We supply bench equipment to small assembly shops whose operators lay glue beads by hand, with uneven results.
We want to resell a benchtop three-axis glue dispensing robot, complete with valve, pressure tank, dispense controller and teach pendant.

1. Volume is 300 sets a year. We aim to pay 2,600 euros a set.
2. The needle must cover 300 x 300 x 100 mm. Glue points lie 25 to 150 mm above the work table; resetting the tool height by hand between jobs is acceptable.
3. The table carries 10 kg and the head 5 kg.
4. Speed is 500 mm/s on both level axes and 300 mm/s upright.
5. It returns to a point within 0.05 mm. The level axes are square within 0.1 mm over 300 mm.
6. The robot, moving and with its pendant and trigger plugs in, fits a space 550 wide, 750 deep and 800 mm high. The whole set weighs 50 kg at most.
7. Supply is 220 V single phase through an IEC C14 inlet, 350 W rated, and shop air at up to 6 bar.
8. The tank feeds at least 3 litres of liquid one-part glue at 3.5 bar, withstands 4.5 bar, and is refilled without tools. Shops clean with isopropyl alcohol.
9. It takes standard Luer needles, and glue stays shut off when the air fails. Clogged parts come out with hand tools.
10. An emergency stop removes motor power and stops the glue. If power fails, a loaded head at rest sinks 5 mm at most.
11. Valve, tank and dispense controller must also serve a hand station without the robot.
12. The maker is a small machine-building shop. No single tool may cost over 8,000 euros. Two fitters assemble with dial gauges and have no measuring machine.

---

**What the loads ask for**

I allow about 1.3 kg for table and carriage, 3.8 kg for the head and 1.4 kg for tool slide and valve, all to be weighed. With rated loads, Y moves 11.3 kg, X 10.2 kg and Z 6.4 kg. Z must also hold 6.4 x 9.81 = 63 N against gravity. The tank's design case is 4.5 bar.

**Three choices that fix the machine**

| Choice | Taken | Weighed against it | Why that loses |
|---|---|---|---|
| Layout | Table moves in Y under a fixed bridge | Travelling bridge; arm on one column | A travelling bridge moves about 18 kg instead of 11.3 and wants a drive at each side. A beam clamped at one end and loaded at the other sags 64 times as much as the same beam clamped at both ends and loaded in the middle |
| Drive | Toothed belt, 60 mm a turn | Ball screw, 10 mm lead | 500 mm/s takes 500 rpm with the belt and 3,000 rpm with the screw, where a stepper has lost much of its torque |
| Frame | Aluminium extrusions, bolted | Welded steel | A weldment needs its long rail seats machined after welding, and steel weighs 2.9 times as much for the same section |

The price aim settles the frame and the motors: extrusions arrive with walls, belt trough and rail seats nearly finished, and open-loop steppers need no encoders. All three axes share motor size, pulley, idler, yoke and belt anchor.

**Fitting 300 mm of travel between the columns**

X needs 300 of travel, a 94 mm carriage and, at each end, a 15 mm buffer with 3 mm of overtravel: 430 mm. Two 30 mm columns make 490. The X motor lies inside the beam, 2 mm from the rear lid. The Y motor hangs through a window in the bed, and the Z motor sits behind the top of the head.

The table is 180 x 125 x 10 mm with 35 M4 holes on a 25 mm grid. It is smaller than the needle's field, so large work needs its own fixture plate.

**Reaching low and high work**

The table top is 172 mm above the bench. With the valve in its top place, the needle runs from 171 down to 71 mm above the table. Two more dowelled places, 25 and 50 mm lower, bring it down to 46 and 21 mm. This covers the range without a longer Z axis.

**Thrust, guides and the falling head**

The pulley's pitch radius is 60 / 2π = 9.55 mm. I count on 0.8 N m from each 1.2 N m motor at speed, which gives 84 N without a reducer.

| Axis | Need, before friction | Available |
|---|---|---|
| Y | 11.3 kg x 3 m/s² = 34 N | 84 N |
| X | 10.2 kg x 3 m/s² = 31 N | 84 N |
| Z | 63 + 6.4 kg x 2 m/s² = 76 N | 84 N |

Z is the tight axis, so its acceleration stays low. Four belt teeth hold each belt end: 250 N / (4 x 2 x 15 mm²) = 2.1 MPa.

X and Y run on two 12 mm profile rails each, Z on one 15 mm rail. The valve's axis is 110 mm ahead of the X blocks. Even with all 10.2 kg there, the moment is 11.0 N m. Rails 56 mm apart take that as about 197 N each, shared by two blocks whose ratings are in kilonewtons.

The Z motor has a power-off brake of 1.5 N m, or 157 N at the belt. If it sets in 20 ms, a head at rest falls 2 mm before it grips and about 1.3 mm while stopping.

**Squaring the bridge with a dial gauge**

Without a measuring machine, I don't rely on drilled holes for squareness. Each column has a round hole on its upper base dowel and a slot 0.4 mm wider than the lower one, 69 mm below. It can swing 0.2 / 69 x 407 = 1.2 mm either way at beam height. The fitter squares X to Y against the table's travel, then tightens the M6 screws.

**A valve that shuts without air**

Four bar under the 18 mm piston, less its 4 mm rod, lifts with over 96 N. The spring presses with 42 N shut and 54 N open. Glue at 3.5 bar lifts the rod with only 0.35 x 12.6 = 4.4 N, so the spring holds it shut alone. The seat lies low in the nozzle, leaving 23 microlitres in the 1.5 mm bore between rod and needle. Nozzle and seat unscrew together.

**The tank**

The shell is 140 mm across with a 3 mm wall: hoop stress is 0.45 x 67 / 3 = 10 MPa. Beside the floor the wall bends harder, with an estimated 112 MPa that the pressure test must prove. That test must be done with water at 1.43 x 4.5 = 6.4 bar and with plugs in place of the lid's fittings, since the relief valve opens at 4.5 bar. The wall then sees 160 MPa against a yield strength of about 205. Pressure inside the lid seal's 133 mm outer edge lifts with 6.25 kN, or 2.1 kN on each of three M8 swing bolts. Eye nuts let the lid come off by hand after the pressure is bled.

**Pieces and processes at 300 a year**

| Pieces | Material | Process and what it asks |
|---|---|---|
| Side members, columns, beam, Y channel, Z body, X and Y covers, fascia | 6063-T6 | Extruded, sawn: one section throughout. Eight dies serve ten pieces; rail seats and motor bores share a milling set-up |
| Bed | 6061-T6 | Laser cut from flat tooling plate; dowel slots routed |
| Carriages, table, tool plate, end blocks | 6061-T6 | Milled, mostly plate in two set-ups |
| Cheeks, column caps, beam lid, Z cover, hood | 5052-H32 | Laser cut; only the hood is bent |
| Deck sheets, pan, rear panel, controller case | DC01 | Laser cut, bent where needed, powder coated |
| Tank | 304 | Tube and laser-cut plate, TIG welded; loose lid |
| Valve body, rod, nozzle, adjuster | 303 | Milled or turned |
| Valve gland, cylinder, cap | 6061-T6 | Milled, anodised |
| Piston; bush; seat | Brass; phosphor bronze; acetal | Turned |
| Pendant shells | ABS | Moulded, with draft from the seam |
| Circuit boards | FR4 | Etched and reflowed |

Rails, motors, belts, bearings, power supply, drivers, pneumatic fittings and switches are bought.

**Power, leads and hoses**

A 24 V, 14.6 A supply feeds three drivers through a stop relay. The stop button opens the relay's coil circuit. That cuts motor power, sets the brake and ends the dispense trigger.

The Z motor, brake and sensor leads run through a cable chain, the beam and the right column. The glue hose and two air tubes are tied to the beam cover 161 mm either side of the middle and bow forward to the valve. The dispense controller has its own mains inlet, timer and trigger socket, so it can work away from the robot with a foot switch, which plugs in where the robot's lead does. The switch is bought with its lead and three-pin plug and packed with each set; the model doesn't show it. The robot triggers with live 24 V, which a switch's bare contact lacks. The socket therefore has three pins, and the switch joins the controller's own 24 V on the third to the input.

**Assembly and service**

1. Screw the side members to the bed, then fit the Y axis, table and fascia.
2. Fit the columns and beam, and square them.
3. Add the head and chain.
4. Raise the pan with its electrics, and plug the leads through the bed's windows.
5. Close the beam, columns and deck, then fit the valve.

The deck sheets draw out rearward for later access.

**Check against the brief**

- Volume: processes suit 300 sets; capacity to be tested. Price: not costed; extrusions, open-loop steppers and shared drive parts serve it, but a priced parts list must be held against 2,600 euros before release.
- Travel: met, 300 x 300 x 100 mm. Work height: met, 21 to 171 mm over three valve places.
- Loads and speeds: thrust suffices on paper for X and Y. For Z it isn't shown: 8 N are left for friction, on estimated masses and torque. Guide drag and the motor's torque at 300 rpm have to be worked out; 1 m/s² would free 6 N more and still reach 300 mm/s in 45 mm. To be tested.
- Repeatability and squareness: to be tested. Lost steps go unnoticed until homing, so the motion board's program must home between jobs and stop on a wrong count.
- Space: met by the robot itself, without the guard named below; the sway of its free hoses is to be tested. The chain loop passes the right column by about 6 mm, so width is 496 mm; depth is 592 and height 698 mm.
- Mass: 42 kg estimated with the foot switch but without the guard, for which 8 kg are left; to be weighed.
- Electrical supply: the inlet is C14. The 24 V supply's 350 W is its output, so at full load it draws more than that from the mains. The robot's real load has to be worked out and the motor currents set to suit; mains draw to be tested. Air: at 6 bar the valve piston gives 145 N; to be tested.
- Tank: capacity met, about 3.5 litres above the dip tube's end; tool-free lid met. Feed at 3.5 bar, pressure proof at 6.4 bar and cleaning to be tested.
- Luer fit: the nozzle's 6% taper is 4 mm across at its tip; to be gauged. Shut-off without air and nozzle removal: to be tested.
- Emergency stop: provided, but the timer board must also cut a timed shot short when the trigger ends; to be tested. Sink from rest: 3.3 mm calculated with the assumed 20 ms, to be tested. The 5 mm allow about 24 ms, so the brake's data sheet must confirm its setting time. Moving down at full speed, the head would run on about 16 mm.
- Hand station: provided for by the separate controller and the foot switch, which adds to the set's price; to be tested.
- Tool cost: not costed; the eight dies and the pendant's moulds need quotes, each against 8,000 euros. Dial-gauge assembly: provided for; to be tested.

Two hazards remain. The X carriage runs through two 18 mm slots along the beam, wide enough for a finger. A clear guard must enclose the moving axes, with a door switch in the stop relay's coil circuit; its price, its mass, its fit within 550 x 750 x 800 mm and the axes' run-down when it opens have to be worked out. The head also passes in front of the hose ties near the ends of X, and a glue hose worn through there would spray at 3.5 bar. Moving the ties straight outward doesn't cure this: the head reaches 200 mm off the middle at its buffers, the columns begin at 215, and a hose tied in that gap would still come to it from behind the head. The ties must move out to the columns, so that the hoses pass beside the head. Their length for the far end of X and for lifting the tank's lid has to be worked out, and their new bow tested.

The model that follows still lacks the guard and the moved ties. I won't release it before both are in and a tank has held its test pressure.

design.py (build123d, millimetres) builds the pieces and their assembly, and ends with product, the parts list, where each made piece names the folder of its shop programs. Its other words: bodies: what moves as one, the first standing still; joins: how the copies of a body hold; joints: a tree, each at 0 in the pose drawn; after: joints that move first; holds_by: the pair that keeps a setting, or hand, or load; stops: copies that meet at the end of a range; loops: pins that close a linkage; couples: gears, screws, belts and cables; springs: their two ends; cables: drawn only; order: each copy with the way it comes from, and how far; show: about six seconds of the product at work; comes_out: pulls right out; limp: a chain's hinge; carries: the load of its use; yearly: how many are made in a year; spec: the ratings, loads, sizes and flows of such a product; drives: what moves each axis; tools: tool points with their payload. Part 1 of 4:

FILE: design.py
"""Benchtop three-axis glue dispensing robot, 300 x 300 x 100, with its valve, tank, dispense controller and pendant."""
import math
from functools import cache

from build123d import *


UP, DOWN = Rot(0, 0, 0), Rot(180, 0, 0)
PX, NX, PY, NY = Rot(0, 90, 0), Rot(0, -90, 0), Rot(-90, 0, 0), Rot(90, 0, 0)
HALF_TURN = Rot(0, 0, 180)
SIDES = (-1, 1)
CUT = Mode.SUBTRACT
STAND, HANG = (Align.CENTER, Align.CENTER, Align.MIN), (Align.CENTER, Align.CENTER, Align.MAX)

# Metric screws and pipe threads
PITCH = {3: 0.5, 4: 0.7, 5: 0.8, 6: 1, 8: 1.25}
CLEARANCE = {2.9: 3.4, 3: 3.4, 4: 4.5, 5: 5.5, 6: 6.6, 8: 8.4}
COUNTERBORE = {2.9: 6.5, 3: 6.2, 4: 8, 5: 9.8, 6: 11}
HEADS = {"ISO4762": {3: (5.5, 3, 2.5), 4: (7, 4, 3), 5: (8.5, 5, 4), 6: (10, 6, 5), 8: (13, 8, 6)},  # across, high, key
         "ISO7380": {3: (5.7, 1.65, 2), 4: (7.6, 2.2, 2.5), 5: (9.5, 2.75, 3)}, "ISO7045": {3: (5.6, 2.4, 3), 4: (8, 3.1, 4.4)},
         "ISO10642": {3: (6.72, 1.86, 2)}, "TAPPING": {2.9: (5.5, 2.4, 3)}}
SCREW_NAMES = {"ISO4762": "Cap screw", "ISO7380": "Button screw", "ISO7045": "Pan screw", "ISO10642": "Countersunk screw",
               "ISO4026": "Set screw", "ISO2338": "Dowel", "TAPPING": "Tapping screw"}
G18, G18_PITCH, G18_CORE = 9.73, 0.907, 8.8  # ISO 228 G1/8
G14, G14_PITCH, G14_CORE = 13.16, 1.337, 11.8  # ISO 228 G1/4
CLINCH_NUTS = {3: (4.2, 6.3, 1.5), 4: (5.4, 7.9, 2)}  # hole, across, high
CLINCH_HOLE, STUD_HOLE, STANDOFF_H, BOARD_T, RELIEF_W = CLINCH_NUTS[3][0], 4, 10, 1.6, 1.5
DOWEL_PRESS, PLASTIC_PRESS, RUBBER_PRESS = 0.03, 0.1, 0.3  # interference
SLIP_FIT = 0.02
EDGE_BREAK = 0.25  # on cut edges that a hand meets
DOWEL_SLOT = 1  # one dowel of a pair stands in a slot, so much longer than wide, which takes up the scatter of their distance

# Base: y = 0 is the top edge of the control slope
BASE_HALF, BASE_BOTTOM, DECK_Z = 215, 20, 130
SIDE_FRONT, SIDE_REAR = 14, 488
SIDE_WALL, SIDE_TOP_W, SIDE_TOP_T = 5, 28, 9
SHELF_T, BED_SHELF_W, FOOT_SHELF_W = 10, 43, 43
T_SLOT_AT, T_SLOT_MOUTH, T_SLOT_W, T_SLOT_LIP, T_SLOT_H = 14, 5, 10, 2, 4
DECK_T, DECK_UNDER, DECK_GROOVE_H, DECK_GROOVE_DEPTH = 1.5, 126, 2, 4
DECK_FLANGE, DECK_SCREW_Z, DECK_SCREW_SPAN, DECK_NOTCH_Z = 16, 116, 90, 124  # each deck sheet draws out to the rear
BED_TOP, BED_T, BED_FRONT = 109, 10, 2
BED_NOTCH_HALF, BED_NOTCH_Y, BED_CORNER = 170, 26, 8
BED_WINDOW_X, BED_WINDOW_YS, BED_WINDOW, BED_MOTOR_WINDOW = 120, (143, 362), (98, 186), (68, 76)  # a hand's way to the electrics
PANEL_T, PAN_INSET = 2, 2
NOSE_Y, NOSE_TOP, NOSE_BOTTOM, APRON_Y, APRON_TOP = -40, 91, 74, -25, 58
FASCIA_WALL, FASCIA_LIP_T, FASCIA_LIP_Y, FASCIA_BOSS, FASCIA_BLEND, CHEEK_T = 3, 5, -5, 7, 3, 6
BUTTON_XS, BUTTON_HOLE, STOP_X, STOP_HOLE = (-18, 38, 150), 19.5, 94, 22.5
ROCKER_X, ROCKER_Z, ROCKER_CUTOUT = 137, 41, (28, 22)
SOCKET_X, SOCKET_Z, SOCKET_CUTOUT, DSUB_SCREWS = -145, 39, (19, 11), 25  # D-sub, nine pins
DSUB_FLANGE, DSUB_FACE, JACK_STUD, JACK_DEPTH, THUMB_STUD = 31, 5, 5, 3.5, 3
FOOT_X, FOOT_YS, FOOT_D, FOOT_H = 188, (28, 458), 40, 18
FAN_X, FAN_Z, FAN_SIZE, FAN_T, FAN_SCREWS = -70, 58, 60, 15, 50
INLET_X, INLET_Z, INLET_CUTOUT = -140, 70, (27, 31)  # IEC 60320 C14 with fuse
TRIGGER_X, TRIGGER_Z, M12_HOLE = 50, 70, 12.5
VENT_W, VENT_PITCH, VENT_L, VENT_Y, VENT_COUNT = 4, 8, 30, 25, 25

# All axes, in their own frames: x along the travel, y across it, z from the back of the web out through its front
WEB_T, CARRIAGE_UNDER, CARRIAGE_T = 6, 33, 8
CARRIAGE_TOP = CARRIAGE_UNDER + CARRIAGE_T
MOTOR_SIZE, MOTOR_L, MOTOR_FLANGE, MOTOR_BOLTS, MOTOR_PILOT, PILOT_BORE = 56.4, 56, 5, 47.14, 38.1, 38.2  # NEMA 23
SHAFT_D, SHAFT_L, SHAFT_FLAT, MOTOR_SOCKET = 8, 21, 3.5, (-32, 0, -46)
BRAKE_D, BRAKE_L, BRAKE_SOCKET = 56, 30, (-32, 0, -71)  # on the tail of the Z motor
TEETH, TOOTH_PITCH, TOOTH_W, TOOTH_H, PULLEY_D, FLANGE_D = 20, 3, 2, 1.2, 18.34, 23  # HTD 3M
BELT_W, BELT_BACK, BELT_MID, WHEEL_W, FLANGE_T, SET_SCREW_Z = 15, 1.2, 19, 18, 1, 6.5
BEARING_BORE, BEARING_RING, BEARING_D, BEARING_W, IDLER_BORE, SHIM_T, LEAD_IN = 5, 6.9, 11, 5, 9.5, 0.5, 0.3  # 685
BEARING_SEAT = BEARING_D - 0.01  # a press fit, N7
IDLER_FROM_END, YOKE_HEEL, YOKE_THROAT, YOKE_NOSE, YOKE_W, YOKE_H = 30, 23, 13, 7, 16, 26
YOKE_FOOT_W, YOKE_FOOT_T, YOKE_SLOT_X, YOKE_SLOT_Y, YOKE_TAKE_UP, DRAW_SCREW_Z = 38, 3.4, -15, 14, 5, 26
PIN_HEAD, PIN_RECESS, PIN_POINT, FORK_LEAD_IN = (7, 1), (7.5, 1.1), 0.8, 0.5  # the axle's head is shut in between yoke and web
# Four teeth hold each belt end: 250 N of pull and tension shear them with 2.1 MPa, and less for the friction under the cap
ANCHOR_L, ANCHOR_BACK, ANCHOR_GAP, ANCHOR_GROOVES, ANCHOR_GROOVE_L, ANCHOR_SCREW_X, ANCHOR_SCREW_Y = 26, -5, 0.5, 8, 15.4, 9, -1.5
CAP_X, CAP_W, CAP_H, CAP_T, CAP_SCREWS = 6, 11.5, 23, 3, 19
FLAG_T, FLAG_FOOT, FLAG_W, FLAG_REACH, FLAG_TONGUE, FLAG_SCREWS = 1, 12, 20, 8.5, 6, 11
SENSOR_SCREWS, SENSOR_FOOT, SENSOR_H, SENSOR_LEAD, LEAD_HOLE = 18, 2.5, 13.4, 3, 4.3
# A loaded carriage at full speed squeezes its buffer 3.1 with 1.1 kN, and stays 0.9 clear of the home sensor
BUFFER_D, BUFFER_L, BUFFER_STUD, BUFFER_Y, OVERTRAVEL = 10, 15, 4, 24, 3
RAIL_Y, RAIL_SEAT, TROUGH_HALF, SHOULDER_H, GUTTER, WALL_INNER = 28, 20, 20, 1.5, 10, 42.5
MGN12 = dict(w=12, h=8, pitch=25, block_w=27, block_l=45.4, top=13, under=3, holes=20, thread=3.5)
MGN15 = dict(w=15, h=10, pitch=40, block_w=32, block_l=58.8, top=16, under=4, holes=25, thread=4)
RAIL_SINK, BLOCK_SINK = 4.5, 3

# Y axis
Y_TRAVEL, Y_CENTRE, Y_POSE = 300, 252, -144
Y_HALF, Y_MOTOR_X, Y_RAIL_L, Y_BLOCK_X = 225, 183, 445, 35
Y_BODY_HALF, Y_WALL_H, Y_FOOT_HALF, Y_LEDGE_HALF, Y_LEDGE_T = 47, 32, 67, 56, 4
Y_END_T, Y_PLATE_T, Y_PLATE_STEP = 10, 3, 36
Y_COVER_HALF, Y_COVER_TOP, Y_COVER_T, Y_COVER_BOSS, Y_COVER_SKIRT = 56, 51, 2.5, 7, 42
Y_CARRIAGE_HALF = Y_HALF - BUFFER_L - OVERTRAVEL - Y_TRAVEL / 2
Y_CARRIAGE_W, RISER_T, RISER_H = 130, 8, 12
TABLE_W, TABLE_D, TABLE_T, TABLE_GRID, TABLE_HOLES = 180, 125, 10, 25, (5, 7)

# Bridge and X axis
COLUMN_W, COLUMN_FRONT, COLUMN_REAR, COLUMN_BOTTOM, COLUMN_TOP, COLUMN_CAP_T = 30, 382, 490, 13, 547, 3
COLUMN_INNER_WALL, COLUMN_OUTER_WALL, COLUMN_END_WALL, COLUMN_WEB = 5, 3, 4, 6
GROOVE_W, GROOVE_DEPTH, FRONT_GROOVES, SIDE_GROOVES = 2, 0.6, (-5, 5), (-50, -18, 18, 50)
HARNESS_HOLE, HARNESS_Y, HARNESS_LOW, HARNESS_HIGH = 25, 456, 68, 472
COLUMN_DOWEL_Y, BED_DOWEL_SPAN = 426, 260  # dowels locate the bridge and the bed
SQUARING_PLAY = 0.4  # across the columns' dowel slots, so that columns and beam swing about their upper dowels to be set square
X_TRAVEL, X_POSE, BEAM_Z, BEAM_HALF = 300, -42, 501, 46
BEAM_WEB_Y, BEAM_WALL_H, BEAM_BOSS_Y, BEAM_BOSS_Z = 430, 30, 29, -44
X_MOTOR_X, X_RAIL_L, X_BLOCK_X, X_CARRIAGE_W = 181, 420, 31, 100
X_CARRIAGE_HALF = BASE_HALF - BUFFER_L - OVERTRAVEL - X_TRAVEL / 2
X_COVER_L, X_COVER_H, X_COVER_T, X_COVER_BEVEL, SKIN_T = 488, 78, 3, (6, 1), 2
TIE_X, TIE_Z = 161, 503

# Z axis
Z_TRAVEL, Z_CENTRE, Z_BACK = 100, 530, 357
Z_POSE = Z_TRAVEL / 2  # at home, the top of its stroke
Z_HALF, Z_END_T, Z_BODY_HALF, Z_WALL_T, Z_WALL_H = 142, 8, 47, 5, 39
Z_BOSS_T, Z_BOSS_H, Z_NOTCH_CORNER = 7.3, 31, 3.5
Z_BELT_Y, Z_RAIL_Y, Z_RIB_Y, Z_MOTOR_X, Z_RAIL_L, Z_BLOCK_X = -14, 18, 6, 107, 270, 45
Z_RAIL_SEAT = CARRIAGE_UNDER - MGN15["top"]
Z_SLIDE_HALF = Z_HALF - BUFFER_L - OVERTRAVEL - Z_TRAVEL / 2
Z_SLIDE_W, Z_COVER_W, Z_COVER_UNDER, Z_END_BLEND, Z_SLIDE_CORNER = 74, 72, 44, 7, 12
LINK_X, LINK_L, LINK_BLADE, LINK_FLANGE_W, LINK_FLANGE_T = -74, 108, 4, 13, 7.5
LINK_SCREW_XS = (9, 29, 49)
PLATE_X, PLATE_W, PLATE_H, PLATE_T, PLATE_UNDER, PLATE_CORNER = -106, 102, 188, 8, 49, 5
PLATE_SCREW_PITCH, PLATE_SCREW_SPAN, PLATE_HOLE_XS, PLATE_HOLE_SPAN = 32.5, 88, (-13, -50, -87), 60
HOOD_DEPTH, HOOD_FROM, HOOD_T, HOOD_GAP, HOOD_RUN_OUT, GROMMET_X, GROMMET_Y, GROMMET_HOLE = 90, 52, 1.5, 0.5, 5, 131, 32, 16
SADDLE_W, SADDLE_H, SADDLE_T, SADDLE_Z, SADDLE_HORN, SADDLE_DIP, SADDLE_SLOT = 44, 18, 8, 24, 8, 6, (24, 6)

# Cable chain: each link's turn against the one before it, from the fixed end
CHAIN_PITCH, CHAIN_H, CHAIN_W, CHAIN_CHEEK, CHAIN_BAR, CHAIN_PIN = 20, 18, 40, 2.4, 2, 6
CHAIN_X, CHAIN_Y, CHAIN_FOOT, CHAIN_FOOT_T, CHAIN_END_L, CHAIN_SCREW_X, CHAIN_SCREWS = 26, 470, 10, 3, 30, 22, 16
CHAIN_TURNS, CHAIN_SWING = [0] * 4 + [22.5] * 7 + [12.5, 5, 5, 0, 0, 0], 30
CHAIN_HOLE_AT, CHAIN_HOLE, TIE_TONGUE, LEAD_PITCH = (-50, 451), 20, 12.2, 4.5
BRACKET_W, BRACKET_REACH, BRACKET_LEG, BRACKET_T = 22, 42, 26, 3

# Valve: z = 0 is the underside of its fluid body
VALVE_X, VALVE_Z, VALVE_SIZE, VALVE_EDGE = 8, 411, 27, 1.5
BODY_H, GLAND_H, CYLINDER_H, VALVE_CAP_H = 38, 9, 38, 9
VALVE_SCREW_Z, VALVE_SCREWS, TIE_BOLTS = 27, 16, 20
VALVE_DOWEL_ZS = (23, 35)
VALVE_DROPS = (0, 25, 50)  # three places on the tool plate, from which the needle comes down to 71, 46 and 21 over the table
GLUE_PORT_Z, AIR_PORT_ZS = 15, (7, 31)
CYLINDER_BORE, SPIGOT_PLAY, SPIGOT_H, END_SEAL_D, END_SEAL_DEPTH = 18, 0.1, 3, 23.6, 1.2
PORT_RELIEF_D, PORT_RELIEF_DEPTH = 20, 11  # the piston's seal passes the upper port untouched
ROD_D, ROD_BORE, GLAND_BORE, ROD_SEAL_D, ROD_SEAL_DEPTH, CHAMBER_D, CHAMBER_H, PASSAGE_D = 4, 4.1, 4.3, 6.6, 2, 6, 21, 4.5
PACKING_D, PACKING_H, PACKING_PLAY, BUSH_COLLAR, BUSH_WAIST, WEEP_D, WEEP_Z = 8, 3, 0.3, (12, 4), (6.5, 3), 2, 32
SEAT_D, SEAT_H, SEAT_MOUTH, SEAT_DEPTH, ORIFICE, ROD_TIP = 5, 4, 3.5, 36, 1.5, 1
ROD_LEAD_L, ROD_LEAD_ANGLE = 1.2, 15  # ISO 3601-2 lead-in behind the rod's point, for the rod seal and the lip seal
ROD_LEAD_D = ROD_D - 2 * ROD_LEAD_L * math.tan(math.radians(ROD_LEAD_ANGLE))
PISTON_Z, PISTON_D, PISTON_H, PISTON_GROOVE_D, PISTON_GROOVE_W, PISTON_BOSS, VALVE_STROKE = 59, 17.8, 8, 15.4, 2, (10, 10), 2
NOZZLE_THREAD, NOZZLE_STUD, NOZZLE_D, NOZZLE_L, NOZZLE_FLATS, NOZZLE_NECK_L = 10, 9, 14, 23, 12, 10
NOZZLE_SEAL_T, HUB_FLANGE_Z, TIP_NUT_D, TIP_NUT_H, TIP_NUT_LIP = 1, 5, 16, 11, 2
LUER_D, LUER_L, LUER_TAPER = 4, 8, 0.06  # ISO 80369-7 male Luer
KNOB_D, KNOB_H, ADJUSTER_D, ADJUSTER_L, ROD_STUD, NOZZLE_FLAT_L = 14, 7, 6, 23, 7, 8
GLUE_ELBOW_SIZE, AIR_ELBOW_SIZE = dict(reach=10, body=14, rise=22, tube=8, bore=5), dict(reach=6, body=9, rise=15, tube=4, bore=2)
# Without air the spring seats the rod with 42 N, against 4.4 N of glue and some 15 N of seal drag; open, it presses with 54 N against 96 N of air
VALVE_SPRING_D, VALVE_SPRING_WIRE, VALVE_SPRING_FREE, VALVE_SPRING_COILS, SPRING_RECESS = 14, 1.6, 26, 5, (14.5, 4)

# Pressure tank
TANK_AT, TANK_D, TANK_WALL, TANK_H, TANK_FLOOR_T = (303, 232), 140, 3, 260, 5
FLOOR_BEVEL = 4  # for a weld through the whole floor; at 4.5 bar the wall beside it bends with 112 MPa
RIM_H, RIM_BORE, RIM_GROOVE, RIM_GROOVE_W, RIM_GROOVE_DEPTH = 8, 118, 129, 4, 2.3
LID_D, LID_T, EAR_W, EAR_REACH, EAR_SLOT = 156, 8, 26, 96, 9
SWING_R, SWING_Z, SWING_ANGLES, LUG_T, LUG_H, LUG_GAP = 84, 219, (87, 207, 327), 5, 24, 10
SWING_L, SWING_EYE_W = 65, 9  # DIN 444
REGULATOR_AT, REGULATOR_TURN, OUTLET_AT, RELIEF_AT, VENT_AT = (7, -35), 22, (22, 46), (-43, 24), (2, 7)
REGULATOR_H, REGULATOR_MID, OUTLET_H, GAUGE_D = 48, 31, 28, 40
DIP_D, DIP_WALL, DIP_L = 8, 1, 272

# Dispense controller, standing on end: its origin is the middle of its front face's lower edge
CONTROLLER_AT, CASE_W, CASE_H, CASE_T = (-274, 336), 44, 212, 1
CASE_D, CASE_FLANGE = 150, 15
CASE_FOOT, CASE_FOOT_SPANS = (16, 6), (106, 164)
CASE_PAD, CASE_PAD_T, CASE_PAD_SPAN = (40, 20), 1.5, 120
OUTLET_Z, OUTLET_SPAN, GAUGE_Z, KNOB_Z, WHEELS_Z, WHEELS_CUTOUT = 191, 20, 154, 106, 62, (28, 30)
SMALL_ROCKER_ZS, SMALL_ROCKER_CUTOUT = (35, 17), (19, 7)

# Pendant: its origin is under the middle of its plug end
PENDANT_AT, PENDANT_SEAM, PENDANT_H, PENDANT_WALL, PENDANT_EDGE = (-286, -70), 13, 30, 2.5, 6
PENDANT_OUTLINE, PENDANT_CORNER, PENDANT_BEVEL, PENDANT_BLEND = [(38, 0), (34, 74), (50, 96), (46, 184)], 12, 5.5, 2
SCREEN_Y, SCREEN, KEYPAD_Y, KEYPAD, KEYS, TOP_KEYS, KEY_GAP, PLUG_L = 140, (58, 44), 66, (54, 92), (4, 8), 3, 2, 40
PENDANT_BOARD, PENDANT_BOARD_Y, PENDANT_BOARD_Z, TAIL_SLOT = (56, 172), 91, 8, (24, 4)
PENDANT_DRAFT, BOSS_DRAFT, PENDANT_BOSS_DS, PENDANT_PILOT, PENDANT_SINK = 1.5, 0.75, (10, 6), (2.4, 2), 5.5
NOTCH_FLARE, SHUT_OFF = 0.6, 5  # the sides of the socket's notch, and the lean at which the mould's halves meet before it
SOCKET_SCREW_BACK, SOCKET_DEPTH, SOCKET_H, SOCKET_RIB_SPAN, SOCKET_RIB_T = 9.12, 12, 13, 16.4, 1.4  # screws and ribs take the cable's pull

# Electrics in the base
SUPPLY_AT, DRIVER_X, DRIVER_YS, FILTER_AT, RELAY_AT, LIMITER_AT = (-105, 328), 125, (145, 268, 391), (105, 65), (20, 160), (-30, 160)
FUSES_AT, FUSE_PITCH, FUSE_WAYS = (-120, 201), 14, ("power", "rail", "y", "x", "z")
FUSE_BLOCK_H, FUSE_TERMINAL_Y, JUMPER_W, JUMPER_T = 18, 12, 6, 1
TAG_T, TAG_REACH, TAG_H, TOOTHED_T = 1.5, 11.5, 8, 0.5
MOTION_AT, MOTION_BOARD, TIMER_BOARD, BOARD_HOLE, BOARD_HOLE_INSET, VH_PIN_HOLE = (-120, 116), (130, 100), (70, 60), 3.2, 5, 1.7
# JST plugs: on the motion and timer boards, only headers whose supply and signal pins lie alike share a series and a pin count
PLUG_SERIES = {"XH": dict(name="Connector", pitch=2.5, ends=2.4, w=5.8, h=7, mated=10, pin_grams=0.3),
               "PH": dict(name="Small connector", pitch=2, ends=1.9, w=4.5, h=6, mated=8, pin_grams=0.15),
               "VH": dict(name="Large connector", pitch=3.96, ends=0, w=8.5, h=9.4, mated=16.5, pin_grams=0.7)}
MOTION_HEADERS = {"pendant": ("XH", 4, -45, -42), "start": ("XH", 3, -20, -42), "home": ("XH", 3, -5, -42), "purge": ("XH", 3, 10, -42),
                  "stop": ("PH", 3, 25, -42), "relay": ("PH", 4, 42, -42),
                  "y step": ("XH", 4, 54, -22), "x step": ("XH", 4, 54, 0), "z step": ("XH", 4, 54, 22),
                  "power": ("XH", 2, -50, 42), "fan": ("XH", 2, -40, 42), "rail": ("VH", 2, -29, 42), "brake": ("PH", 2, -20, 42), "trigger": ("PH", 2, -10, 42),
                  "y sensor": ("XH", 3, 6, 42), "x sensor": ("XH", 3, 23, 42), "z sensor": ("XH", 3, 40, 42)}
TIMER_HEADERS = {"power": ("XH", 2, -18, 23), "solenoid": ("PH", 2, -6, 23), "trigger": ("PH", 3, 6, 23), "mode": ("XH", 3, 18, 23), "wheels": ("XH", 8, 0, -23)}
PENDANT_HEADERS = {"key rows": ("XH", 8, 0, -48), "key columns": ("XH", 4, 0, -38), "display": ("XH", 8, 0, 30)}


def spaced(pitch, count):
    """Places at an even pitch, centred on 0."""
    return [pitch * (k - (count - 1) / 2) for k in range(count)]


def point(frame, *at):
    return (frame * Pos(*at)).position


class Screws:
    """The like screws or dowels of one joint. Each seat lies under a head, with z out of the work; sunk is the depth of its counterbore."""
    seats_of = {}

    def __init__(self, standard, frame, way, points, sunk=0):
        self.kind, size = standard.split()
        self.d, self.length = map(float, size.lstrip("M").split("x"))
        self.seats, self.sunk = [frame * Pos(*p) * way for p in points], sunk
        earlier = Screws.seats_of.setdefault(standard, [])
        self.copies = [f"{SCREW_NAMES[self.kind]} {size}-{len(earlier) + k + 1}" for k in range(len(points))]
        earlier += self.seats

    def on(self, place):
        """The seats as the piece at that place sees them."""
        return [place.inverse() * seat for seat in self.seats]


class BeltDrive:
    """Places of the pieces that all three axes share. The frame lies on the belt's centre line; the motor and the home sensor are at its +x end."""

    def __init__(self, frame, half, motor_x, pose, carriage_half, end_wall, end_sink, motor_turn=0):
        self.frame, self.half, self.motor_x, self.span = frame, half, motor_x, motor_x + half - IDLER_FROM_END
        self.motor = frame * Pos(motor_x, 0, 0) * Rot(0, 0, motor_turn)
        self.idler = frame * Pos(IDLER_FROM_END - half, 0, BELT_MID)
        self.yoke = frame * Pos(IDLER_FROM_END - half, 0, WEB_T)
        self.belt = frame * Pos(motor_x - self.span / 2, 0, BELT_MID)
        self.bearings = [self.idler * Pos(0, 0, z) for z in (-WHEEL_W / 2, WHEEL_W / 2 - BEARING_W)]
        self.shims = [self.idler * Pos(0, 0, z) for z in (-WHEEL_W / 2 - SHIM_T, WHEEL_W / 2)]
        slide, cap_y = frame * Pos(pose, 0, 0), PULLEY_D / 2 + BELT_BACK
        self.anchor = slide * Pos(0, 0, BELT_MID)
        self.caps = [self.anchor * Pos(s * CAP_X, cap_y, 0) * PY for s in SIDES]
        self.flag = slide * Pos(carriage_half, 0, CARRIAGE_UNDER - FLAG_T)
        self.sensor = frame * Pos(half, 0, CARRIAGE_UNDER - FLAG_T / 2) * NX
        self.sleeve = frame * Pos(half - SENSOR_LEAD, 0, 0)
        self.buffers = [frame * Pos(s * half, BUFFER_Y, CARRIAGE_UNDER + BUFFER_D / 2) * way for s, way in zip(SIDES, (PX, NX))]
        self.motor_screws = Screws("ISO4762 M4x12", self.motor, DOWN, [(x, y, -MOTOR_FLANGE) for x in spaced(MOTOR_BOLTS, 2) for y in spaced(MOTOR_BOLTS, 2)])
        self.set_screws = [Screws("ISO4026 M4x5", self.motor, PX, [(SHAFT_FLAT + 5, 0, SET_SCREW_Z)]),
                           Screws("ISO4026 M4x5", self.motor, PY, [(0, SHAFT_D / 2 + 5, SET_SCREW_Z)])]
        self.draw_screw = Screws("ISO7380 M5x20", frame, NX, [(-half - end_wall, 0, DRAW_SCREW_Z)], end_sink)
        self.lock_screws = Screws("ISO4762 M3x8", self.yoke, UP, [(YOKE_SLOT_X, s * YOKE_SLOT_Y, YOKE_FOOT_T) for s in SIDES])
        self.cap_screws = Screws("ISO7380 M3x10", self.anchor, PY, [(s * CAP_X, cap_y + CAP_T, z) for s in SIDES for z in spaced(CAP_SCREWS, 2)])
        self.anchor_screws = Screws("ISO4762 M3x10", slide, UP, [(s * ANCHOR_SCREW_X, ANCHOR_SCREW_Y, CARRIAGE_TOP - 3.2) for s in SIDES], 3.2)
        self.flag_screws = Screws("ISO7380 M3x6", self.flag, DOWN, [(-FLAG_FOOT / 2, y, 0) for y in spaced(FLAG_SCREWS, 2)])
        self.sensor_screws = Screws("ISO4762 M3x6", self.sensor, UP, [(0, y, SENSOR_FOOT) for y in spaced(SENSOR_SCREWS, 2)])


class Guides:
    """Places of an axis' rails and blocks."""

    def __init__(self, frame, size, length, ys, pose, block_x, screw):
        seat = CARRIAGE_UNDER - size["top"]
        centres = [(pose + s * block_x, y) for y in ys for s in SIDES]
        self.rails = [frame * Pos(0, y, seat) for y in ys]
        self.blocks = [frame * Pos(x, y, seat) for x, y in centres]
        self.rail_screws = Screws(screw, frame, UP, [(x, y, seat + size["h"] - RAIL_SINK) for y in ys for x in spaced(size["pitch"], length // size["pitch"] + 1)], RAIL_SINK)
        self.block_screws = Screws("ISO4762 M3x8", frame, UP, [(x + i, y + j, CARRIAGE_TOP - BLOCK_SINK) for x, y in centres
                                                               for i in spaced(size["holes"], 2) for j in spaced(size["holes"], 2)], BLOCK_SINK)


# Places in the base
WORLD = Location()
SIDE_MID, SIDE_L, BED_UNDER = (SIDE_FRONT + SIDE_REAR) / 2, SIDE_REAR - SIDE_FRONT, BED_TOP - BED_T
SHELF_SCREW_X, SHELF_ZS = BASE_HALF - 35, (BASE_BOTTOM + SHELF_T / 2, BED_UNDER - SHELF_T / 2)
SIDE_MEMBERS = {s: Pos(s * BASE_HALF, SIDE_MID, BASE_BOTTOM) for s in SIDES}
BED = Pos(0, 0, BED_UNDER)
FASCIA = Pos(0, 0, BASE_BOTTOM)
FASCIA_HALF = BASE_HALF - CHEEK_T
FASCIA_OUTLINE = [(SIDE_FRONT, DECK_Z), (0, DECK_Z), (NOSE_Y, NOSE_TOP), (NOSE_Y, NOSE_BOTTOM), (APRON_Y, APRON_TOP), (APRON_Y, BASE_BOTTOM)]
FASCIA_BOSSES = [(SIDE_FRONT - 5, DECK_Z - 5), (NOSE_Y + 5, (NOSE_TOP + NOSE_BOTTOM) / 2), (APRON_Y + 5, BASE_BOTTOM + 5)]
CHEEKS = {s: Location(Plane.YZ.offset(s * (FASCIA_HALF + CHEEK_T / 2) - CHEEK_T / 2)) for s in SIDES}
SLOPE_ANGLE = math.degrees(math.atan2(DECK_Z - NOSE_TOP, -NOSE_Y))
SLOPE = Pos(0, NOSE_Y / 2, (DECK_Z + NOSE_TOP) / 2) * Rot(SLOPE_ANGLE, 0, 0)
BUTTONS, STOP = [SLOPE * Pos(x, 0, 0) for x in BUTTON_XS], SLOPE * Pos(STOP_X, 0, 0)
ROCKER, SOCKET = Pos(ROCKER_X, APRON_Y, ROCKER_Z) * NY, Pos(SOCKET_X, APRON_Y, SOCKET_Z) * NY
DECK_INNER, DECK_OUTER = Y_BODY_HALF + 0.5, BASE_HALF - SIDE_TOP_W + DECK_GROOVE_DEPTH - 0.7
DECKS = [Pos(s * (DECK_INNER + DECK_OUTER) / 2, SIDE_REAR + PANEL_T, DECK_UNDER) for s in SIDES]
PAN, FLOOR = Pos(0, 0, BASE_BOTTOM - PANEL_T), Pos(0, 0, BASE_BOTTOM)
REAR_PANEL = Pos(0, SIDE_REAR + PANEL_T, 0) * NY
FEET = [Pos(s * FOOT_X, y, 0) for s in SIDES for y in FOOT_YS]
FAN = Pos(FAN_X, SIDE_REAR, FAN_Z) * NY
INLET, TRIGGER = Pos(INLET_X, SIDE_REAR + PANEL_T, INLET_Z) * PY, Pos(TRIGGER_X, SIDE_REAR + PANEL_T, TRIGGER_Z) * PY
SUPPLY, FILTER, RELAY, LIMITER, FUSES = (FLOOR * Pos(spot) for spot in (SUPPLY_AT, FILTER_AT, RELAY_AT, LIMITER_AT, FUSES_AT))
DRIVERS = [FLOOR * Pos(DRIVER_X, y) for y in DRIVER_YS]
MOTION = PAN * Pos(*MOTION_AT, STANDOFF_H) * Rot(0, 0, 90)
MOTION_HOLES = [(x, y) for x in spaced(MOTION_BOARD[0] - 2 * BOARD_HOLE_INSET, 2) for y in spaced(MOTION_BOARD[1] - 2 * BOARD_HOLE_INSET, 2)]
MOTION_STANDOFFS = [MOTION * Pos(x, y, -STANDOFF_H) for x, y in MOTION_HOLES]

BED_SCREWS = Screws("ISO4762 M6x20", WORLD, UP, [(s * SHELF_SCREW_X, SIDE_MID + y, BED_TOP) for s in SIDES for y in spaced(130, 4)])
BED_DOWELS = {s: Screws("ISO2338 6x20", WORLD, UP, [(s * SHELF_SCREW_X, SIDE_MID + y, BED_UNDER - SHELF_T) for y in spaced(BED_DOWEL_SPAN, 2)]) for s in SIDES}
FASCIA_SCREWS = Screws("ISO4762 M4x16", WORLD, DOWN, [(s * x, BED_FRONT + 5, BED_UNDER) for s in SIDES for x in (182, 200)])
CHEEK_SCREWS = {s: Screws("ISO10642 M3x16", WORLD, way, [(s * BASE_HALF, y, z) for y, z in FASCIA_BOSSES]) for s, way in zip(SIDES, (NX, PX))}
JACK_POSTS = [SOCKET * Pos(x, 0, 1) for x in spaced(DSUB_SCREWS, 2)]
DECK_SCREWS = [Screws("ISO7380 M3x6", deck, PY, [(x, DECK_T, DECK_SCREW_Z - DECK_UNDER) for x in spaced(DECK_SCREW_SPAN, 2)]) for deck in DECKS]
DECK_NUTS = [seat * Pos(0, 0, -DECK_T - PANEL_T) * DOWN for group in DECK_SCREWS for seat in group.seats]
PAN_SCREWS = Screws("ISO7380 M4x8", PAN, DOWN, [(s * SHELF_SCREW_X, SIDE_MID + y, 0) for s in SIDES for y in spaced(170, 3)] + [(s * 70, FASCIA_LIP_Y - 5, 0) for s in SIDES])
REAR_SCREWS = Screws("ISO7380 M4x8", REAR_PANEL, DOWN, [(s * SHELF_SCREW_X, z + 1, 0) for s in SIDES for z in SHELF_ZS])
FOOT_SCREWS = Screws("ISO4762 M6x20", WORLD, DOWN, [(s * FOOT_X, y, 9) for s in SIDES for y in FOOT_YS], 9)
FAN_HOLES = [(x, y) for x in spaced(FAN_SCREWS, 2) for y in spaced(FAN_SCREWS, 2)]
FAN_FIXING = Screws("ISO7045 M4x25", FAN, DOWN, [(x, y, -PANEL_T) for x, y in FAN_HOLES])
SUPPLY_HOLES = [(x, y) for x in spaced(50, 2) for y in spaced(150, 2)]
SUPPLY_SCREWS = Screws("ISO7045 M4x5", SUPPLY, DOWN, [(x, y, -PANEL_T) for x, y in SUPPLY_HOLES])  # the supply takes 3 of screw at most
DRIVER_SCREWS = Screws("ISO7380 M4x8", FLOOR, UP, [(DRIVER_X, y + j, 3) for y in DRIVER_YS for j in spaced(112, 2)])
FILTER_SCREWS = Screws("ISO7380 M4x6", FILTER, UP, [(x, 0, 2) for x in spaced(54, 2)])
RELAY_SCREWS = Screws("ISO7380 M4x6", RELAY, UP, [(0, y, 2) for y in spaced(60, 2)])
LIMITER_SCREWS = Screws("ISO7380 M4x6", LIMITER, UP, [(0, y, 2) for y in spaced(50, 2)])
FUSE_SCREWS = Screws("ISO7380 M4x6", FUSES, UP, [(x, 0, 2) for x in spaced(82, 2)])
PAN_FIXINGS = (DRIVER_SCREWS, FILTER_SCREWS, RELAY_SCREWS, LIMITER_SCREWS, FUSE_SCREWS)
PAN_NUTS = [PAN * Pos(seat.position.X, seat.position.Y) * DOWN for group in PAN_FIXINGS for seat in group.seats]
MOTION_SCREWS = Screws("ISO7045 M3x6", MOTION, UP, [(x, y, BOARD_T) for x, y in MOTION_HOLES])

# Places on the Y axis
Y_AXIS = Location(Plane((0, Y_CENTRE, BED_TOP), x_dir=(0, 1, 0), z_dir=(0, 0, 1)))
Y_DRIVE = BeltDrive(Y_AXIS, Y_HALF, Y_MOTOR_X, Y_POSE, Y_CARRIAGE_HALF, Y_END_T - 5.5, 5.5)
Y_GUIDES = Guides(Y_AXIS, MGN12, Y_RAIL_L, (-RAIL_Y, RAIL_Y), Y_POSE, Y_BLOCK_X, "ISO4762 M3x8")
Y_ENDS = [Y_AXIS * turn * Location(Plane.YZ.offset(Y_HALF)) for turn in (HALF_TURN, UP)]
Y_END_PLATES = [end * Pos(0, 0, Y_END_T) for end in Y_ENDS]
Y_COVER = Y_AXIS * Pos(0, 0, Y_COVER_TOP)
Y_CARRIAGE = Y_AXIS * Pos(Y_POSE, 0, CARRIAGE_UNDER)
RISER_Y = (Y_CARRIAGE_W - RISER_T) / 2
RISERS = [Y_CARRIAGE * Pos(0, s * RISER_Y, CARRIAGE_T) for s in SIDES]
TABLE = Y_CARRIAGE * Pos(0, 0, CARRIAGE_T + RISER_H)
CHANNEL_SCREWS = Screws("ISO4762 M5x16", Y_AXIS, UP, [(x, s * (Y_FOOT_HALF - 6), WEB_T) for s in SIDES for x in spaced(130, 4)])
CHANNEL_DOWELS = Screws("ISO2338 4x16", Y_AXIS, UP, [(x, Y_FOOT_HALF - 6, -BED_T) for x in spaced(340, 2)])
Y_END_SCREWS = [Screws("ISO4762 M4x12", end, UP, [(s * y, z, Y_END_T - 4.5) for s in SIDES for y, z in ((38, GUTTER / 2), (27, 13))], 4.5) for end in Y_ENDS]
Y_PLATE_SCREWS = [Screws("ISO7045 M4x10", plate, UP, [(s * 41.5, 29, Y_PLATE_T) for s in SIDES]) for plate in Y_END_PLATES]
Y_COVER_SCREWS = [Screws("ISO7045 M3x10", plate, UP, [(s * (Y_COVER_HALF - Y_COVER_BOSS / 2), 46, Y_PLATE_T) for s in SIDES]) for plate in Y_END_PLATES]
RISER_SCREWS = Screws("ISO7380 M4x16", Y_CARRIAGE, DOWN, [(x, s * RISER_Y, 0) for s in SIDES for x in spaced(40, 2)])
TABLE_SCREWS = Screws("ISO4762 M4x12", TABLE, UP, [(x, s * RISER_Y, TABLE_T - 4.5) for s in SIDES for x in spaced(75, 2)], 4.5)

# Places on the bridge
COLUMN_D, COLUMN_L = COLUMN_REAR - COLUMN_FRONT, COLUMN_TOP - COLUMN_BOTTOM - 2 * COLUMN_CAP_T
COLUMN_ACCESS = COLUMN_W - COLUMN_INNER_WALL
COLUMNS = {s: Pos(s * (BASE_HALF + COLUMN_W / 2), (COLUMN_FRONT + COLUMN_REAR) / 2, COLUMN_BOTTOM + COLUMN_CAP_T) for s in SIDES}
COLUMN_CAPS = [COLUMNS[s] * end for s in SIDES for end in (DOWN, Pos(0, 0, COLUMN_L))]
X_AXIS = Location(Plane((0, BEAM_WEB_Y, BEAM_Z), x_dir=(1, 0, 0), z_dir=(0, -1, 0)))
BEAM_BACK = BEAM_WEB_Y - COLUMN_REAR + SKIN_T
X_DRIVE = BeltDrive(X_AXIS, BASE_HALF, X_MOTOR_X, X_POSE, X_CARRIAGE_HALF, COLUMN_INNER_WALL, COLUMN_ACCESS)
X_GUIDES = Guides(X_AXIS, MGN12, X_RAIL_L, (-RAIL_Y, RAIL_Y), X_POSE, X_BLOCK_X, "ISO4762 M3x8")
X_CARRIAGE = X_AXIS * Pos(X_POSE, 0, CARRIAGE_UNDER)
X_ARM_H = BEAM_WEB_Y - CARRIAGE_UNDER - Z_BACK
X_COVER, BEAM_LID = X_AXIS * Pos(0, 0, BEAM_WEB_Y - COLUMN_FRONT), X_AXIS * Pos(0, 0, BEAM_BACK - SKIN_T)
TIES = [X_COVER * Pos(s * TIE_X, 0, 0) for s in SIDES]
COLUMN_SCREWS = {s: Screws("ISO4762 M6x16", WORLD, way, [(s * (BASE_HALF + COLUMN_INNER_WALL), y, z) for y in (402, 470) for z in SHELF_ZS], COLUMN_ACCESS)
                 for s, way in zip(SIDES, (NX, PX))}
COLUMN_DOWELS = {s: Screws("ISO2338 6x20", WORLD, way, [(s * (BASE_HALF + COLUMN_INNER_WALL - 20), COLUMN_DOWEL_Y, z) for z in SHELF_ZS]) for s, way in zip(SIDES, (NX, PX))}
BEAM_SCREWS = {s: Screws("ISO4762 M6x16", X_AXIS, way, [(s * (BASE_HALF + COLUMN_INNER_WALL), j * (BEAM_BOSS_Y + 5.5), z) for j in SIDES for z in (GUTTER / 2, BEAM_BOSS_Z - 5.5)], COLUMN_ACCESS)
               for s, way in zip(SIDES, (NX, PX))}
BEAM_DOWELS = {s: Screws("ISO2338 3x10", X_AXIS, way, [(s * (BASE_HALF - 5), j * 14, WEB_T / 2) for j in SIDES]) for s, way in zip(SIDES, (NX, PX))}
COLUMN_CAP_SCREWS = [Screws("ISO10642 M3x8", cap, UP, [(x, 0, COLUMN_CAP_T) for x in spaced(14, 2)]) for cap in COLUMN_CAPS]
X_COVER_SCREWS = Screws("ISO7045 M3x8", X_COVER, UP, [(s * 238, y, X_COVER_T) for s in SIDES for y in spaced(28, 2)])
BEAM_LID_SCREWS = Screws("ISO7380 M3x8", BEAM_LID, DOWN, [(x, s * 40, 0) for s in SIDES for x in spaced(180, 3)])

# Places on the head
Z_AXIS = Location(Plane((X_POSE, Z_BACK, Z_CENTRE), x_dir=(0, 0, 1), z_dir=(0, -1, 0)))
Z_DRIVE = BeltDrive(Z_AXIS * Pos(0, Z_BELT_Y, 0), Z_HALF, Z_MOTOR_X, Z_POSE, Z_SLIDE_HALF, Z_END_T - 3.5, 3.5, motor_turn=-90)
Z_GUIDES = Guides(Z_AXIS, MGN15, Z_RAIL_L, (Z_RAIL_Y,), Z_POSE, Z_BLOCK_X, "ISO4762 M3x10")
DRIVES = (Y_DRIVE, X_DRIVE, Z_DRIVE)
Z_TOP, Z_BOTTOM, HOOD_FLOOR = (Z_AXIS * Location(Plane.YZ.offset(x)) for x in (Z_HALF, -Z_HALF - Z_END_T, HOOD_FROM))
HOOD_H = Z_HALF + Z_END_T - HOOD_FROM
Z_COVER = Z_AXIS * Pos(0, 0, Z_COVER_UNDER)
Z_SLIDE = Z_AXIS * Pos(Z_POSE, 0, CARRIAGE_UNDER)
LINKS = [Z_SLIDE * Pos(LINK_X, 0, 0) * turn * Pos(0, Z_SLIDE_W / 2, 0) for turn in (HALF_TURN, UP)]
TOOL_PLATE = Z_AXIS * Pos(Z_POSE + PLATE_X, 0, PLATE_UNDER)
GROMMET = Z_AXIS * Pos(GROMMET_X, GROMMET_Y, -HOOD_DEPTH)
SADDLE = Z_TOP * Pos(0, SADDLE_Z + SADDLE_T / 2, Z_END_T) * NY
Z_ARM_XS = [BEAM_Z - Z_CENTRE + x for x in spaced(X_CARRIAGE_W - CARRIAGE_T, 2)]
Z_BODY_SCREWS = Screws("ISO4762 M4x16", Z_AXIS, UP, [(x, s * 36, WEB_T) for x in Z_ARM_XS for s in SIDES])
Z_BODY_DOWELS = Screws("ISO2338 4x10", Z_AXIS, UP, [(x, -28, -5) for x in Z_ARM_XS])
Z_END_HOLES = [(s * 43, y) for s in SIDES for y in (5, Z_BOSS_H - 4.5)]
Z_TOP_SCREWS = Screws("ISO10642 M3x16", Z_TOP, UP, [(x, y, Z_END_T) for x, y in Z_END_HOLES])
Z_BOTTOM_SCREWS = Screws("ISO10642 M3x16", Z_BOTTOM, DOWN, [(x, y, 0) for x, y in Z_END_HOLES])
Z_COVER_SCREWS = Screws("ISO7045 M3x6", Z_COVER, UP, [(s * (Z_HALF + Z_END_T / 2), y, SKIN_T) for s in SIDES for y in spaced(30, 2)])
SADDLE_SCREWS = Screws("ISO4762 M3x10", Z_TOP, DOWN, [(x, SADDLE_Z, 3.2) for x in spaced(SADDLE_W - SADDLE_HORN, 2)], 3.2)
HOOD_FLOOR_SCREWS = Screws("ISO4762 M4x16", Z_AXIS, UP, [(HOOD_FROM + Z_END_T / 2, s * 36, WEB_T) for s in SIDES])
HOOD_SCREWS = [Screws("ISO7380 M3x6", HOOD_FLOOR, way, [(s * Z_BODY_HALF, y, z) for y in (-22, 15 - HOOD_DEPTH) for z in (Z_END_T / 2, HOOD_H - Z_END_T / 2)])
               for s, way in zip(SIDES, (NX, PX))]
LINK_SCREWS = [Screws("ISO10642 M3x12", link, PY, [(s * x, LINK_BLADE, CARRIAGE_T / 2) for x in LINK_SCREW_XS]) for s, link in zip(SIDES, LINKS)]
PLATE_SCREWS = Screws("ISO4762 M5x10", TOOL_PLATE, UP, [(LINK_X - PLATE_X + x, y, PLATE_T - 5) for y in spaced(PLATE_SCREW_SPAN, 2) for x in spaced(PLATE_SCREW_PITCH, 4)], 5)

# Places along the cable chain
CHAIN_START = Pos(CHAIN_X, CHAIN_Y, BEAM_Z + BEAM_HALF + CHAIN_FOOT)
CHAIN_LINKS = [CHAIN_START * Rot(0, -CHAIN_TURNS[0], 0)]
for turn in CHAIN_TURNS[1:]:
    CHAIN_LINKS.append(CHAIN_LINKS[-1] * Pos(CHAIN_PITCH, 0, 0) * Rot(0, -turn, 0))
CHAIN_END = Pos(point(CHAIN_LINKS[-1], CHAIN_PITCH, 0, 0))
BRACKET = CHAIN_END * Pos(-CHAIN_SCREW_X, Z_BACK + HOOD_DEPTH - CHAIN_Y, -CHAIN_FOOT)
CHAIN_END_SCREWS = [Screws("ISO7380 M3x6", end, UP, [(-CHAIN_SCREW_X, y, CHAIN_FOOT_T - CHAIN_FOOT) for y in spaced(CHAIN_SCREWS, 2)]) for end in (CHAIN_START, CHAIN_END)]
BRACKET_SCREWS = Screws("ISO7380 M3x6", BRACKET, PY, [(x, BRACKET_T, 7 - BRACKET_LEG) for x in spaced(11, 2)])
HOOD_NUTS = [seat * Pos(0, 0, -BRACKET_T - HOOD_T) * DOWN for seat in BRACKET_SCREWS.seats]

# Places in the valve
VALVE = Pos(X_POSE + VALVE_X, Z_BACK - PLATE_UNDER - PLATE_T - VALVE_SIZE / 2, VALVE_Z)
GLAND = VALVE * Pos(0, 0, BODY_H)
CYLINDER = GLAND * Pos(0, 0, GLAND_H)
VALVE_CAP = CYLINDER * Pos(0, 0, CYLINDER_H + VALVE_CAP_H) * DOWN
PISTON = VALVE * Pos(0, 0, PISTON_Z)
ADJUSTER = PISTON * Pos(0, 0, PISTON_H + PISTON_BOSS[1] + VALVE_STROKE)
VALVE_SPRING_L = BODY_H + GLAND_H + CYLINDER_H - SPIGOT_H + SPRING_RECESS[1] - PISTON_Z - PISTON_H
NOZZLE = VALVE * Pos(0, 0, -NOZZLE_SEAL_T)
STUD_TOP = NOZZLE_STUD - NOZZLE_SEAL_T
SEAT_Z, BUSH_L = STUD_TOP - SEAT_DEPTH, BODY_H - CHAMBER_H - PACKING_H - PACKING_PLAY
NEEDLE = NOZZLE * Pos(0, 0, -NOZZLE_L - NOZZLE_NECK_L - LUER_L)
GLUE_ELBOW = VALVE * Pos(VALVE_SIZE / 2, 0, GLUE_PORT_Z) * Rot(15, 0, 0)
AIR_ELBOWS = [CYLINDER * Pos(VALVE_SIZE / 2, 0, z) * Rot(lean, 0, 0) for z, lean in zip(AIR_PORT_ZS, (-20, 0))]
VALVE_BOLTS = Screws("ISO4762 M3x60", VALVE_CAP, DOWN, [(x, y, 1) for x in spaced(TIE_BOLTS, 2) for y in spaced(TIE_BOLTS, 2)], 1)
VALVE_FIXING = Screws("ISO4762 M3x30", VALVE, NY, [(x, 3.2 - VALVE_SIZE / 2, VALVE_SCREW_Z) for x in spaced(VALVE_SCREWS, 2)], 3.2)
VALVE_DOWELS = Screws("ISO2338 3x8", VALVE, PY, [(0, VALVE_SIZE / 2 - 5, z) for z in VALVE_DOWEL_ZS])
VALVE_PLACES = [Pos(0, 0, drop) * TOOL_PLATE for drop in VALVE_DROPS]  # the tool plate as it stands to the valve in each

# Places on the tank
TANK = Pos(TANK_AT)
RIM, LID = TANK * Pos(0, 0, TANK_H), TANK * Pos(0, 0, TANK_H + RIM_H)
LID_TOP = LID * Pos(0, 0, LID_T)
SWINGS = [TANK * Rot(0, 0, angle) * Pos(SWING_R, 0, SWING_Z) for angle in SWING_ANGLES]
LUGS = [swing * Pos(0, y, 0) * NY for swing in SWINGS for y in (-LUG_GAP / 2, LUG_GAP / 2 + LUG_T)]
EYE_NUTS = [swing * Pos(0, 0, TANK_H + RIM_H + LID_T - SWING_Z) * Rot(0, 0, 90 - angle) for swing, angle in zip(SWINGS, SWING_ANGLES)]

TANK_REGULATOR = LID_TOP * Pos(REGULATOR_AT) * Rot(0, 0, REGULATOR_TURN)
OUTLET = LID_TOP * Pos(OUTLET_AT)
SWING_SCREWS = [Screws("ISO4762 M8x30", swing, NY, [(0, -LUG_GAP / 2 - LUG_T, 0)]) for swing in SWINGS]

# Places in the dispense controller
CASE = Pos(*CONTROLLER_AT, CASE_PAD_T)
CASE_PADS = [CASE * Pos(0, CASE_D / 2 + y, 0) for y in spaced(CASE_PAD_SPAN, 2)]
CASE_FEET = [CASE * Pos(CASE_W / 2, CASE_D / 2 + y, CASE_H / 2 + z) * NX for y in spaced(CASE_FOOT_SPANS[0], 2) for z in spaced(CASE_FOOT_SPANS[1], 2)]
CASE_FRONT, CASE_REAR = CASE * NY, CASE * Pos(0, CASE_D, 0) * HALF_TURN * NY
CASE_SIDE = CASE * Location(Plane.YZ.offset(-CASE_W / 2))
BULKHEADS = [CASE_FRONT * Pos(x, OUTLET_Z) for x in spaced(OUTLET_SPAN, 2)] + [CASE_REAR * Pos(0, OUTLET_Z)]
CASE_GAUGE, CASE_REGULATOR, WHEELS = (CASE_FRONT * Pos(0, z) for z in (GAUGE_Z, KNOB_Z, WHEELS_Z))
SMALL_ROCKERS = [CASE_FRONT * Pos(0, z) for z in SMALL_ROCKER_ZS]
CASE_INLET, CASE_TRIGGER = CASE_REAR * Pos(0, 30), CASE_REAR * Pos(0, 140)
SOLENOID, TRANSFORMER = CASE_SIDE * Pos(85, 172, CASE_T), CASE_SIDE * Pos(72, 28, CASE_T)
TIMER = CASE_SIDE * Pos(92, 100, STANDOFF_H) * Rot(0, 0, -90)
TIMER_HOLES = [(x, y) for x in spaced(TIMER_BOARD[0] - 2 * BOARD_HOLE_INSET, 2) for y in spaced(TIMER_BOARD[1] - 2 * BOARD_HOLE_INSET, 2)]
TIMER_STANDOFFS = [TIMER * Pos(x, y, -STANDOFF_H) for x, y in TIMER_HOLES]
TIMER_SCREWS = Screws("ISO7045 M3x6", TIMER, UP, [(x, y, BOARD_T) for x, y in TIMER_HOLES])
SOLENOID_HOLES, TRANSFORMER_HOLES = [(x, 0) for x in spaced(30, 2)], [(x, 0) for x in spaced(32, 2)]
SOLENOID_SCREWS = Screws("ISO7045 M3x6", SOLENOID, DOWN, [(x, y, -CASE_T) for x, y in SOLENOID_HOLES])
TRANSFORMER_SCREWS = Screws("ISO7045 M3x6", TRANSFORMER, DOWN, [(x, y, -CASE_T) for x, y in TRANSFORMER_HOLES])
CASE_SCREWS = Screws("ISO7045 M3x6", CASE, PX, [(CASE_W / 2, y, z) for y in (9, CASE_D - 9) for z in (84, 130)])
CASE_NUTS = [seat * Pos(0, 0, -2 * CASE_T) * DOWN for seat in CASE_SCREWS.seats]
M12_NUTS = [TRIGGER * Pos(0, 0, -PANEL_T) * DOWN] + [part * Pos(0, 0, -CASE_T) * DOWN for part in (CASE_TRIGGER, CASE_GAUGE, *BULKHEADS)]

# Earth: a flush stud in each coated panel round the mains (panel, place on its outside, thickness), and a screw in the bare bed for the frame
EARTH_STUDS = [("Pan-1", PAN * Pos(-150, 445), PANEL_T), ("Controller chassis-1", CASE_SIDE * Pos(108, 54), CASE_T),
               ("Pan-1", PAN * Pos(-123.5, 450), PANEL_T), ("Rear panel-1", REAR_PANEL * Pos(-112, 80) * Rot(0, 0, -90), PANEL_T),
               ("Fascia-1", FASCIA * Pos(-100, -11), FASCIA_LIP_T), ("Controller cover-1", CASE_SIDE * Pos(85, 112, CASE_W) * DOWN, CASE_T)]
EARTH_TAGS = [place * Pos(0, 0, thick) for _, place, thick in EARTH_STUDS] + [BED * Pos(-60, 38) * DOWN]
EARTH_SCREW = Screws("ISO7045 M4x10", EARTH_TAGS[-1], UP, [(0, 0, TAG_T + TOOTHED_T)])

# Places in the pendant
PENDANT = Pos(PENDANT_AT)
PENDANT_PCB = PENDANT * Pos(0, PENDANT_BOARD_Y, PENDANT_BOARD_Z)
PENDANT_SOCKET = PENDANT * Pos(0, DSUB_FACE, PENDANT_BOARD_Z + BOARD_T + SOCKET_H / 2) * NY
SOCKET_SCREWS = Screws("ISO7045 M3x6", PENDANT, DOWN, [(x, DSUB_FACE + SOCKET_SCREW_BACK, PENDANT_BOARD_Z) for x in spaced(DSUB_SCREWS, 2)])
PENDANT_BOSSES = [(s * 23, y) for s in SIDES for y in (13, 172)]
PENDANT_SCREWS = Screws("TAPPING 2.9x13", PENDANT, DOWN, [(x, y, PENDANT_SINK) for x, y in PENDANT_BOSSES], PENDANT_SINK)
DISPLAY, KEYS_AT = PENDANT * Pos(0, SCREEN_Y, PENDANT_H - PENDANT_WALL), PENDANT * Pos(0, KEYPAD_Y, PENDANT_H - 0.6)
PLUGS = [socket * Pos(0, 0, DSUB_FACE) for socket in (SOCKET, PENDANT_SOCKET)]
HEADERS = [(board, (series, poles), place * Pos(x, y, BOARD_T)) for board, place, headers in (("Motion board-1", MOTION, MOTION_HEADERS), ("Timer board-1", TIMER, TIMER_HEADERS),
           ("Pendant board-1", PENDANT_PCB, PENDANT_HEADERS)) for series, poles, x, y in headers.values()]


# Features that the pieces share; each works on the part or sketch that is being built

def block(x0, x1, y0, y1, z0, z1, mode=Mode.ADD):
    with Locations(((x0 + x1) / 2, (y0 + y1) / 2, (z0 + z1) / 2)):
        Box(abs(x1 - x0), abs(y1 - y0), abs(z1 - z0), mode=mode)


def pad(w, h, z0, z1, mode=Mode.ADD):
    block(-w / 2, w / 2, -h / 2, h / 2, z0, z1, mode)


def disc(d, z0, z1, mode=Mode.ADD):
    with Locations((0, 0, min(z0, z1))):
        Cylinder(d / 2, abs(z1 - z0), align=STAND, mode=mode)


def hexagon(across, z0, z1, mode=Mode.ADD):
    with BuildSketch(Plane.XY.offset(z0)) as sketch:
        RegularPolygon(across / 2, 6, major_radius=False)
    extrude(sketch.sketch, z1 - z0, mode=mode)


def strip(x0, x1, y0, y1, mode=Mode.ADD):
    with Locations(((x0 + x1) / 2, (y0 + y1) / 2)):
        Rectangle(abs(x1 - x0), abs(y1 - y0), mode=mode)


def outline(points, mode=Mode.ADD):
    turning = sum(a[0] * b[1] - a[1] * b[0] for a, b in zip(points, points[1:] + points[:1]))
    Polygon(*(points if turning > 0 else points[::-1]), align=None, mode=mode)


def both_sides(half):
    """A symmetric outline from its right half."""
    return half + [(-x, y) for x, y in half[::-1]]


def turned(profile):
    """A body of revolution about z from (radius, z) corners."""
    with BuildSketch(Plane.XZ) as sketch:
        outline(profile)
    revolve(sketch.sketch, Axis.Z)


def bent_strip(path, thickness):
    """The section of a sheet bent square at an inside radius of one thickness, along the corners of its middle line."""
    with BuildSketch() as sketch:
        with BuildLine():
            FilletPolyline(*path, radius=1.5 * thickness)
        trace(line_width=thickness)
    return sketch.sketch


def break_edges(part, axis, ends=(0, -1)):
    """Chamfers all edges at the low and the high end of the part along the axis."""
    levels = part.edges().group_by(axis)
    chamfer([edge for end in ends for edge in levels[end]], EDGE_BREAK)


def seen_from(place, locations):
    return [place.inverse() * location for location in locations]


def thread_hole(d, reach, through=False):
    """A tapped hole down from the current locations, for a screw that reaches so far."""
    depth = reach + (8 if through else 2) * PITCH[d]
    disc(d, 0, -depth, CUT)
    if not through:
        disc(d - PITCH[d], 0, -depth - 2 * PITCH[d], CUT)


def tapped(place, *groups, through=False):
    for group in groups:
        with Locations(*group.on(place)):
            thread_hole(group.d, group.length, through)


def clearance(place, *groups):
    for group in groups:
        with Locations(*group.on(place)):
            disc(CLEARANCE[group.d], 0, -group.length, CUT)
            if group.sunk:
                disc(COUNTERBORE[group.d], 0, group.sunk, CUT)
            if group.kind == "ISO10642":
                across, high, _ = HEADS[group.kind][group.d]
                Cone(group.d / 2, across / 2, high, align=HANG, mode=CUT)


def studs_in(place, panel):
    return seen_from(place, [stud for owner, stud, _ in EARTH_STUDS if owner == panel])


def stud_holes(place, panel):
    with Locations(*studs_in(place, panel)):
        disc(STUD_HOLE, 0, FASCIA_LIP_T, CUT)


def reamed(place, *groups, tight=0, blind=False):
    for group in groups:
        with Locations(*group.on(place)):
            disc(group.d - tight, -1, group.length + 1, CUT)
            if blind:  # the drill's point
                with Locations((0, 0, -1)):
                    Cone(0, (group.d - tight) / 2, 0.3 * group.d, align=HANG, mode=CUT)


def slot_and_hole(place, *pairs, play=SLIP_FIT):
    """What slips over a pair of dowels: a reamed hole for the second, and for the first a slot that points at it."""
    for pair in pairs:
        first, second = pair.on(place)
        with BuildSketch(Plane(first.position, x_dir=second.position - first.position, z_dir=first.z_axis.direction).offset(-1)) as sketch:
            SlotCenterToCenter(DOWEL_SLOT, pair.d + play)
        extrude(sketch.sketch, pair.length + 2, mode=CUT)
        with Locations(second):
            disc(pair.d, -1, pair.length + 1, CUT)
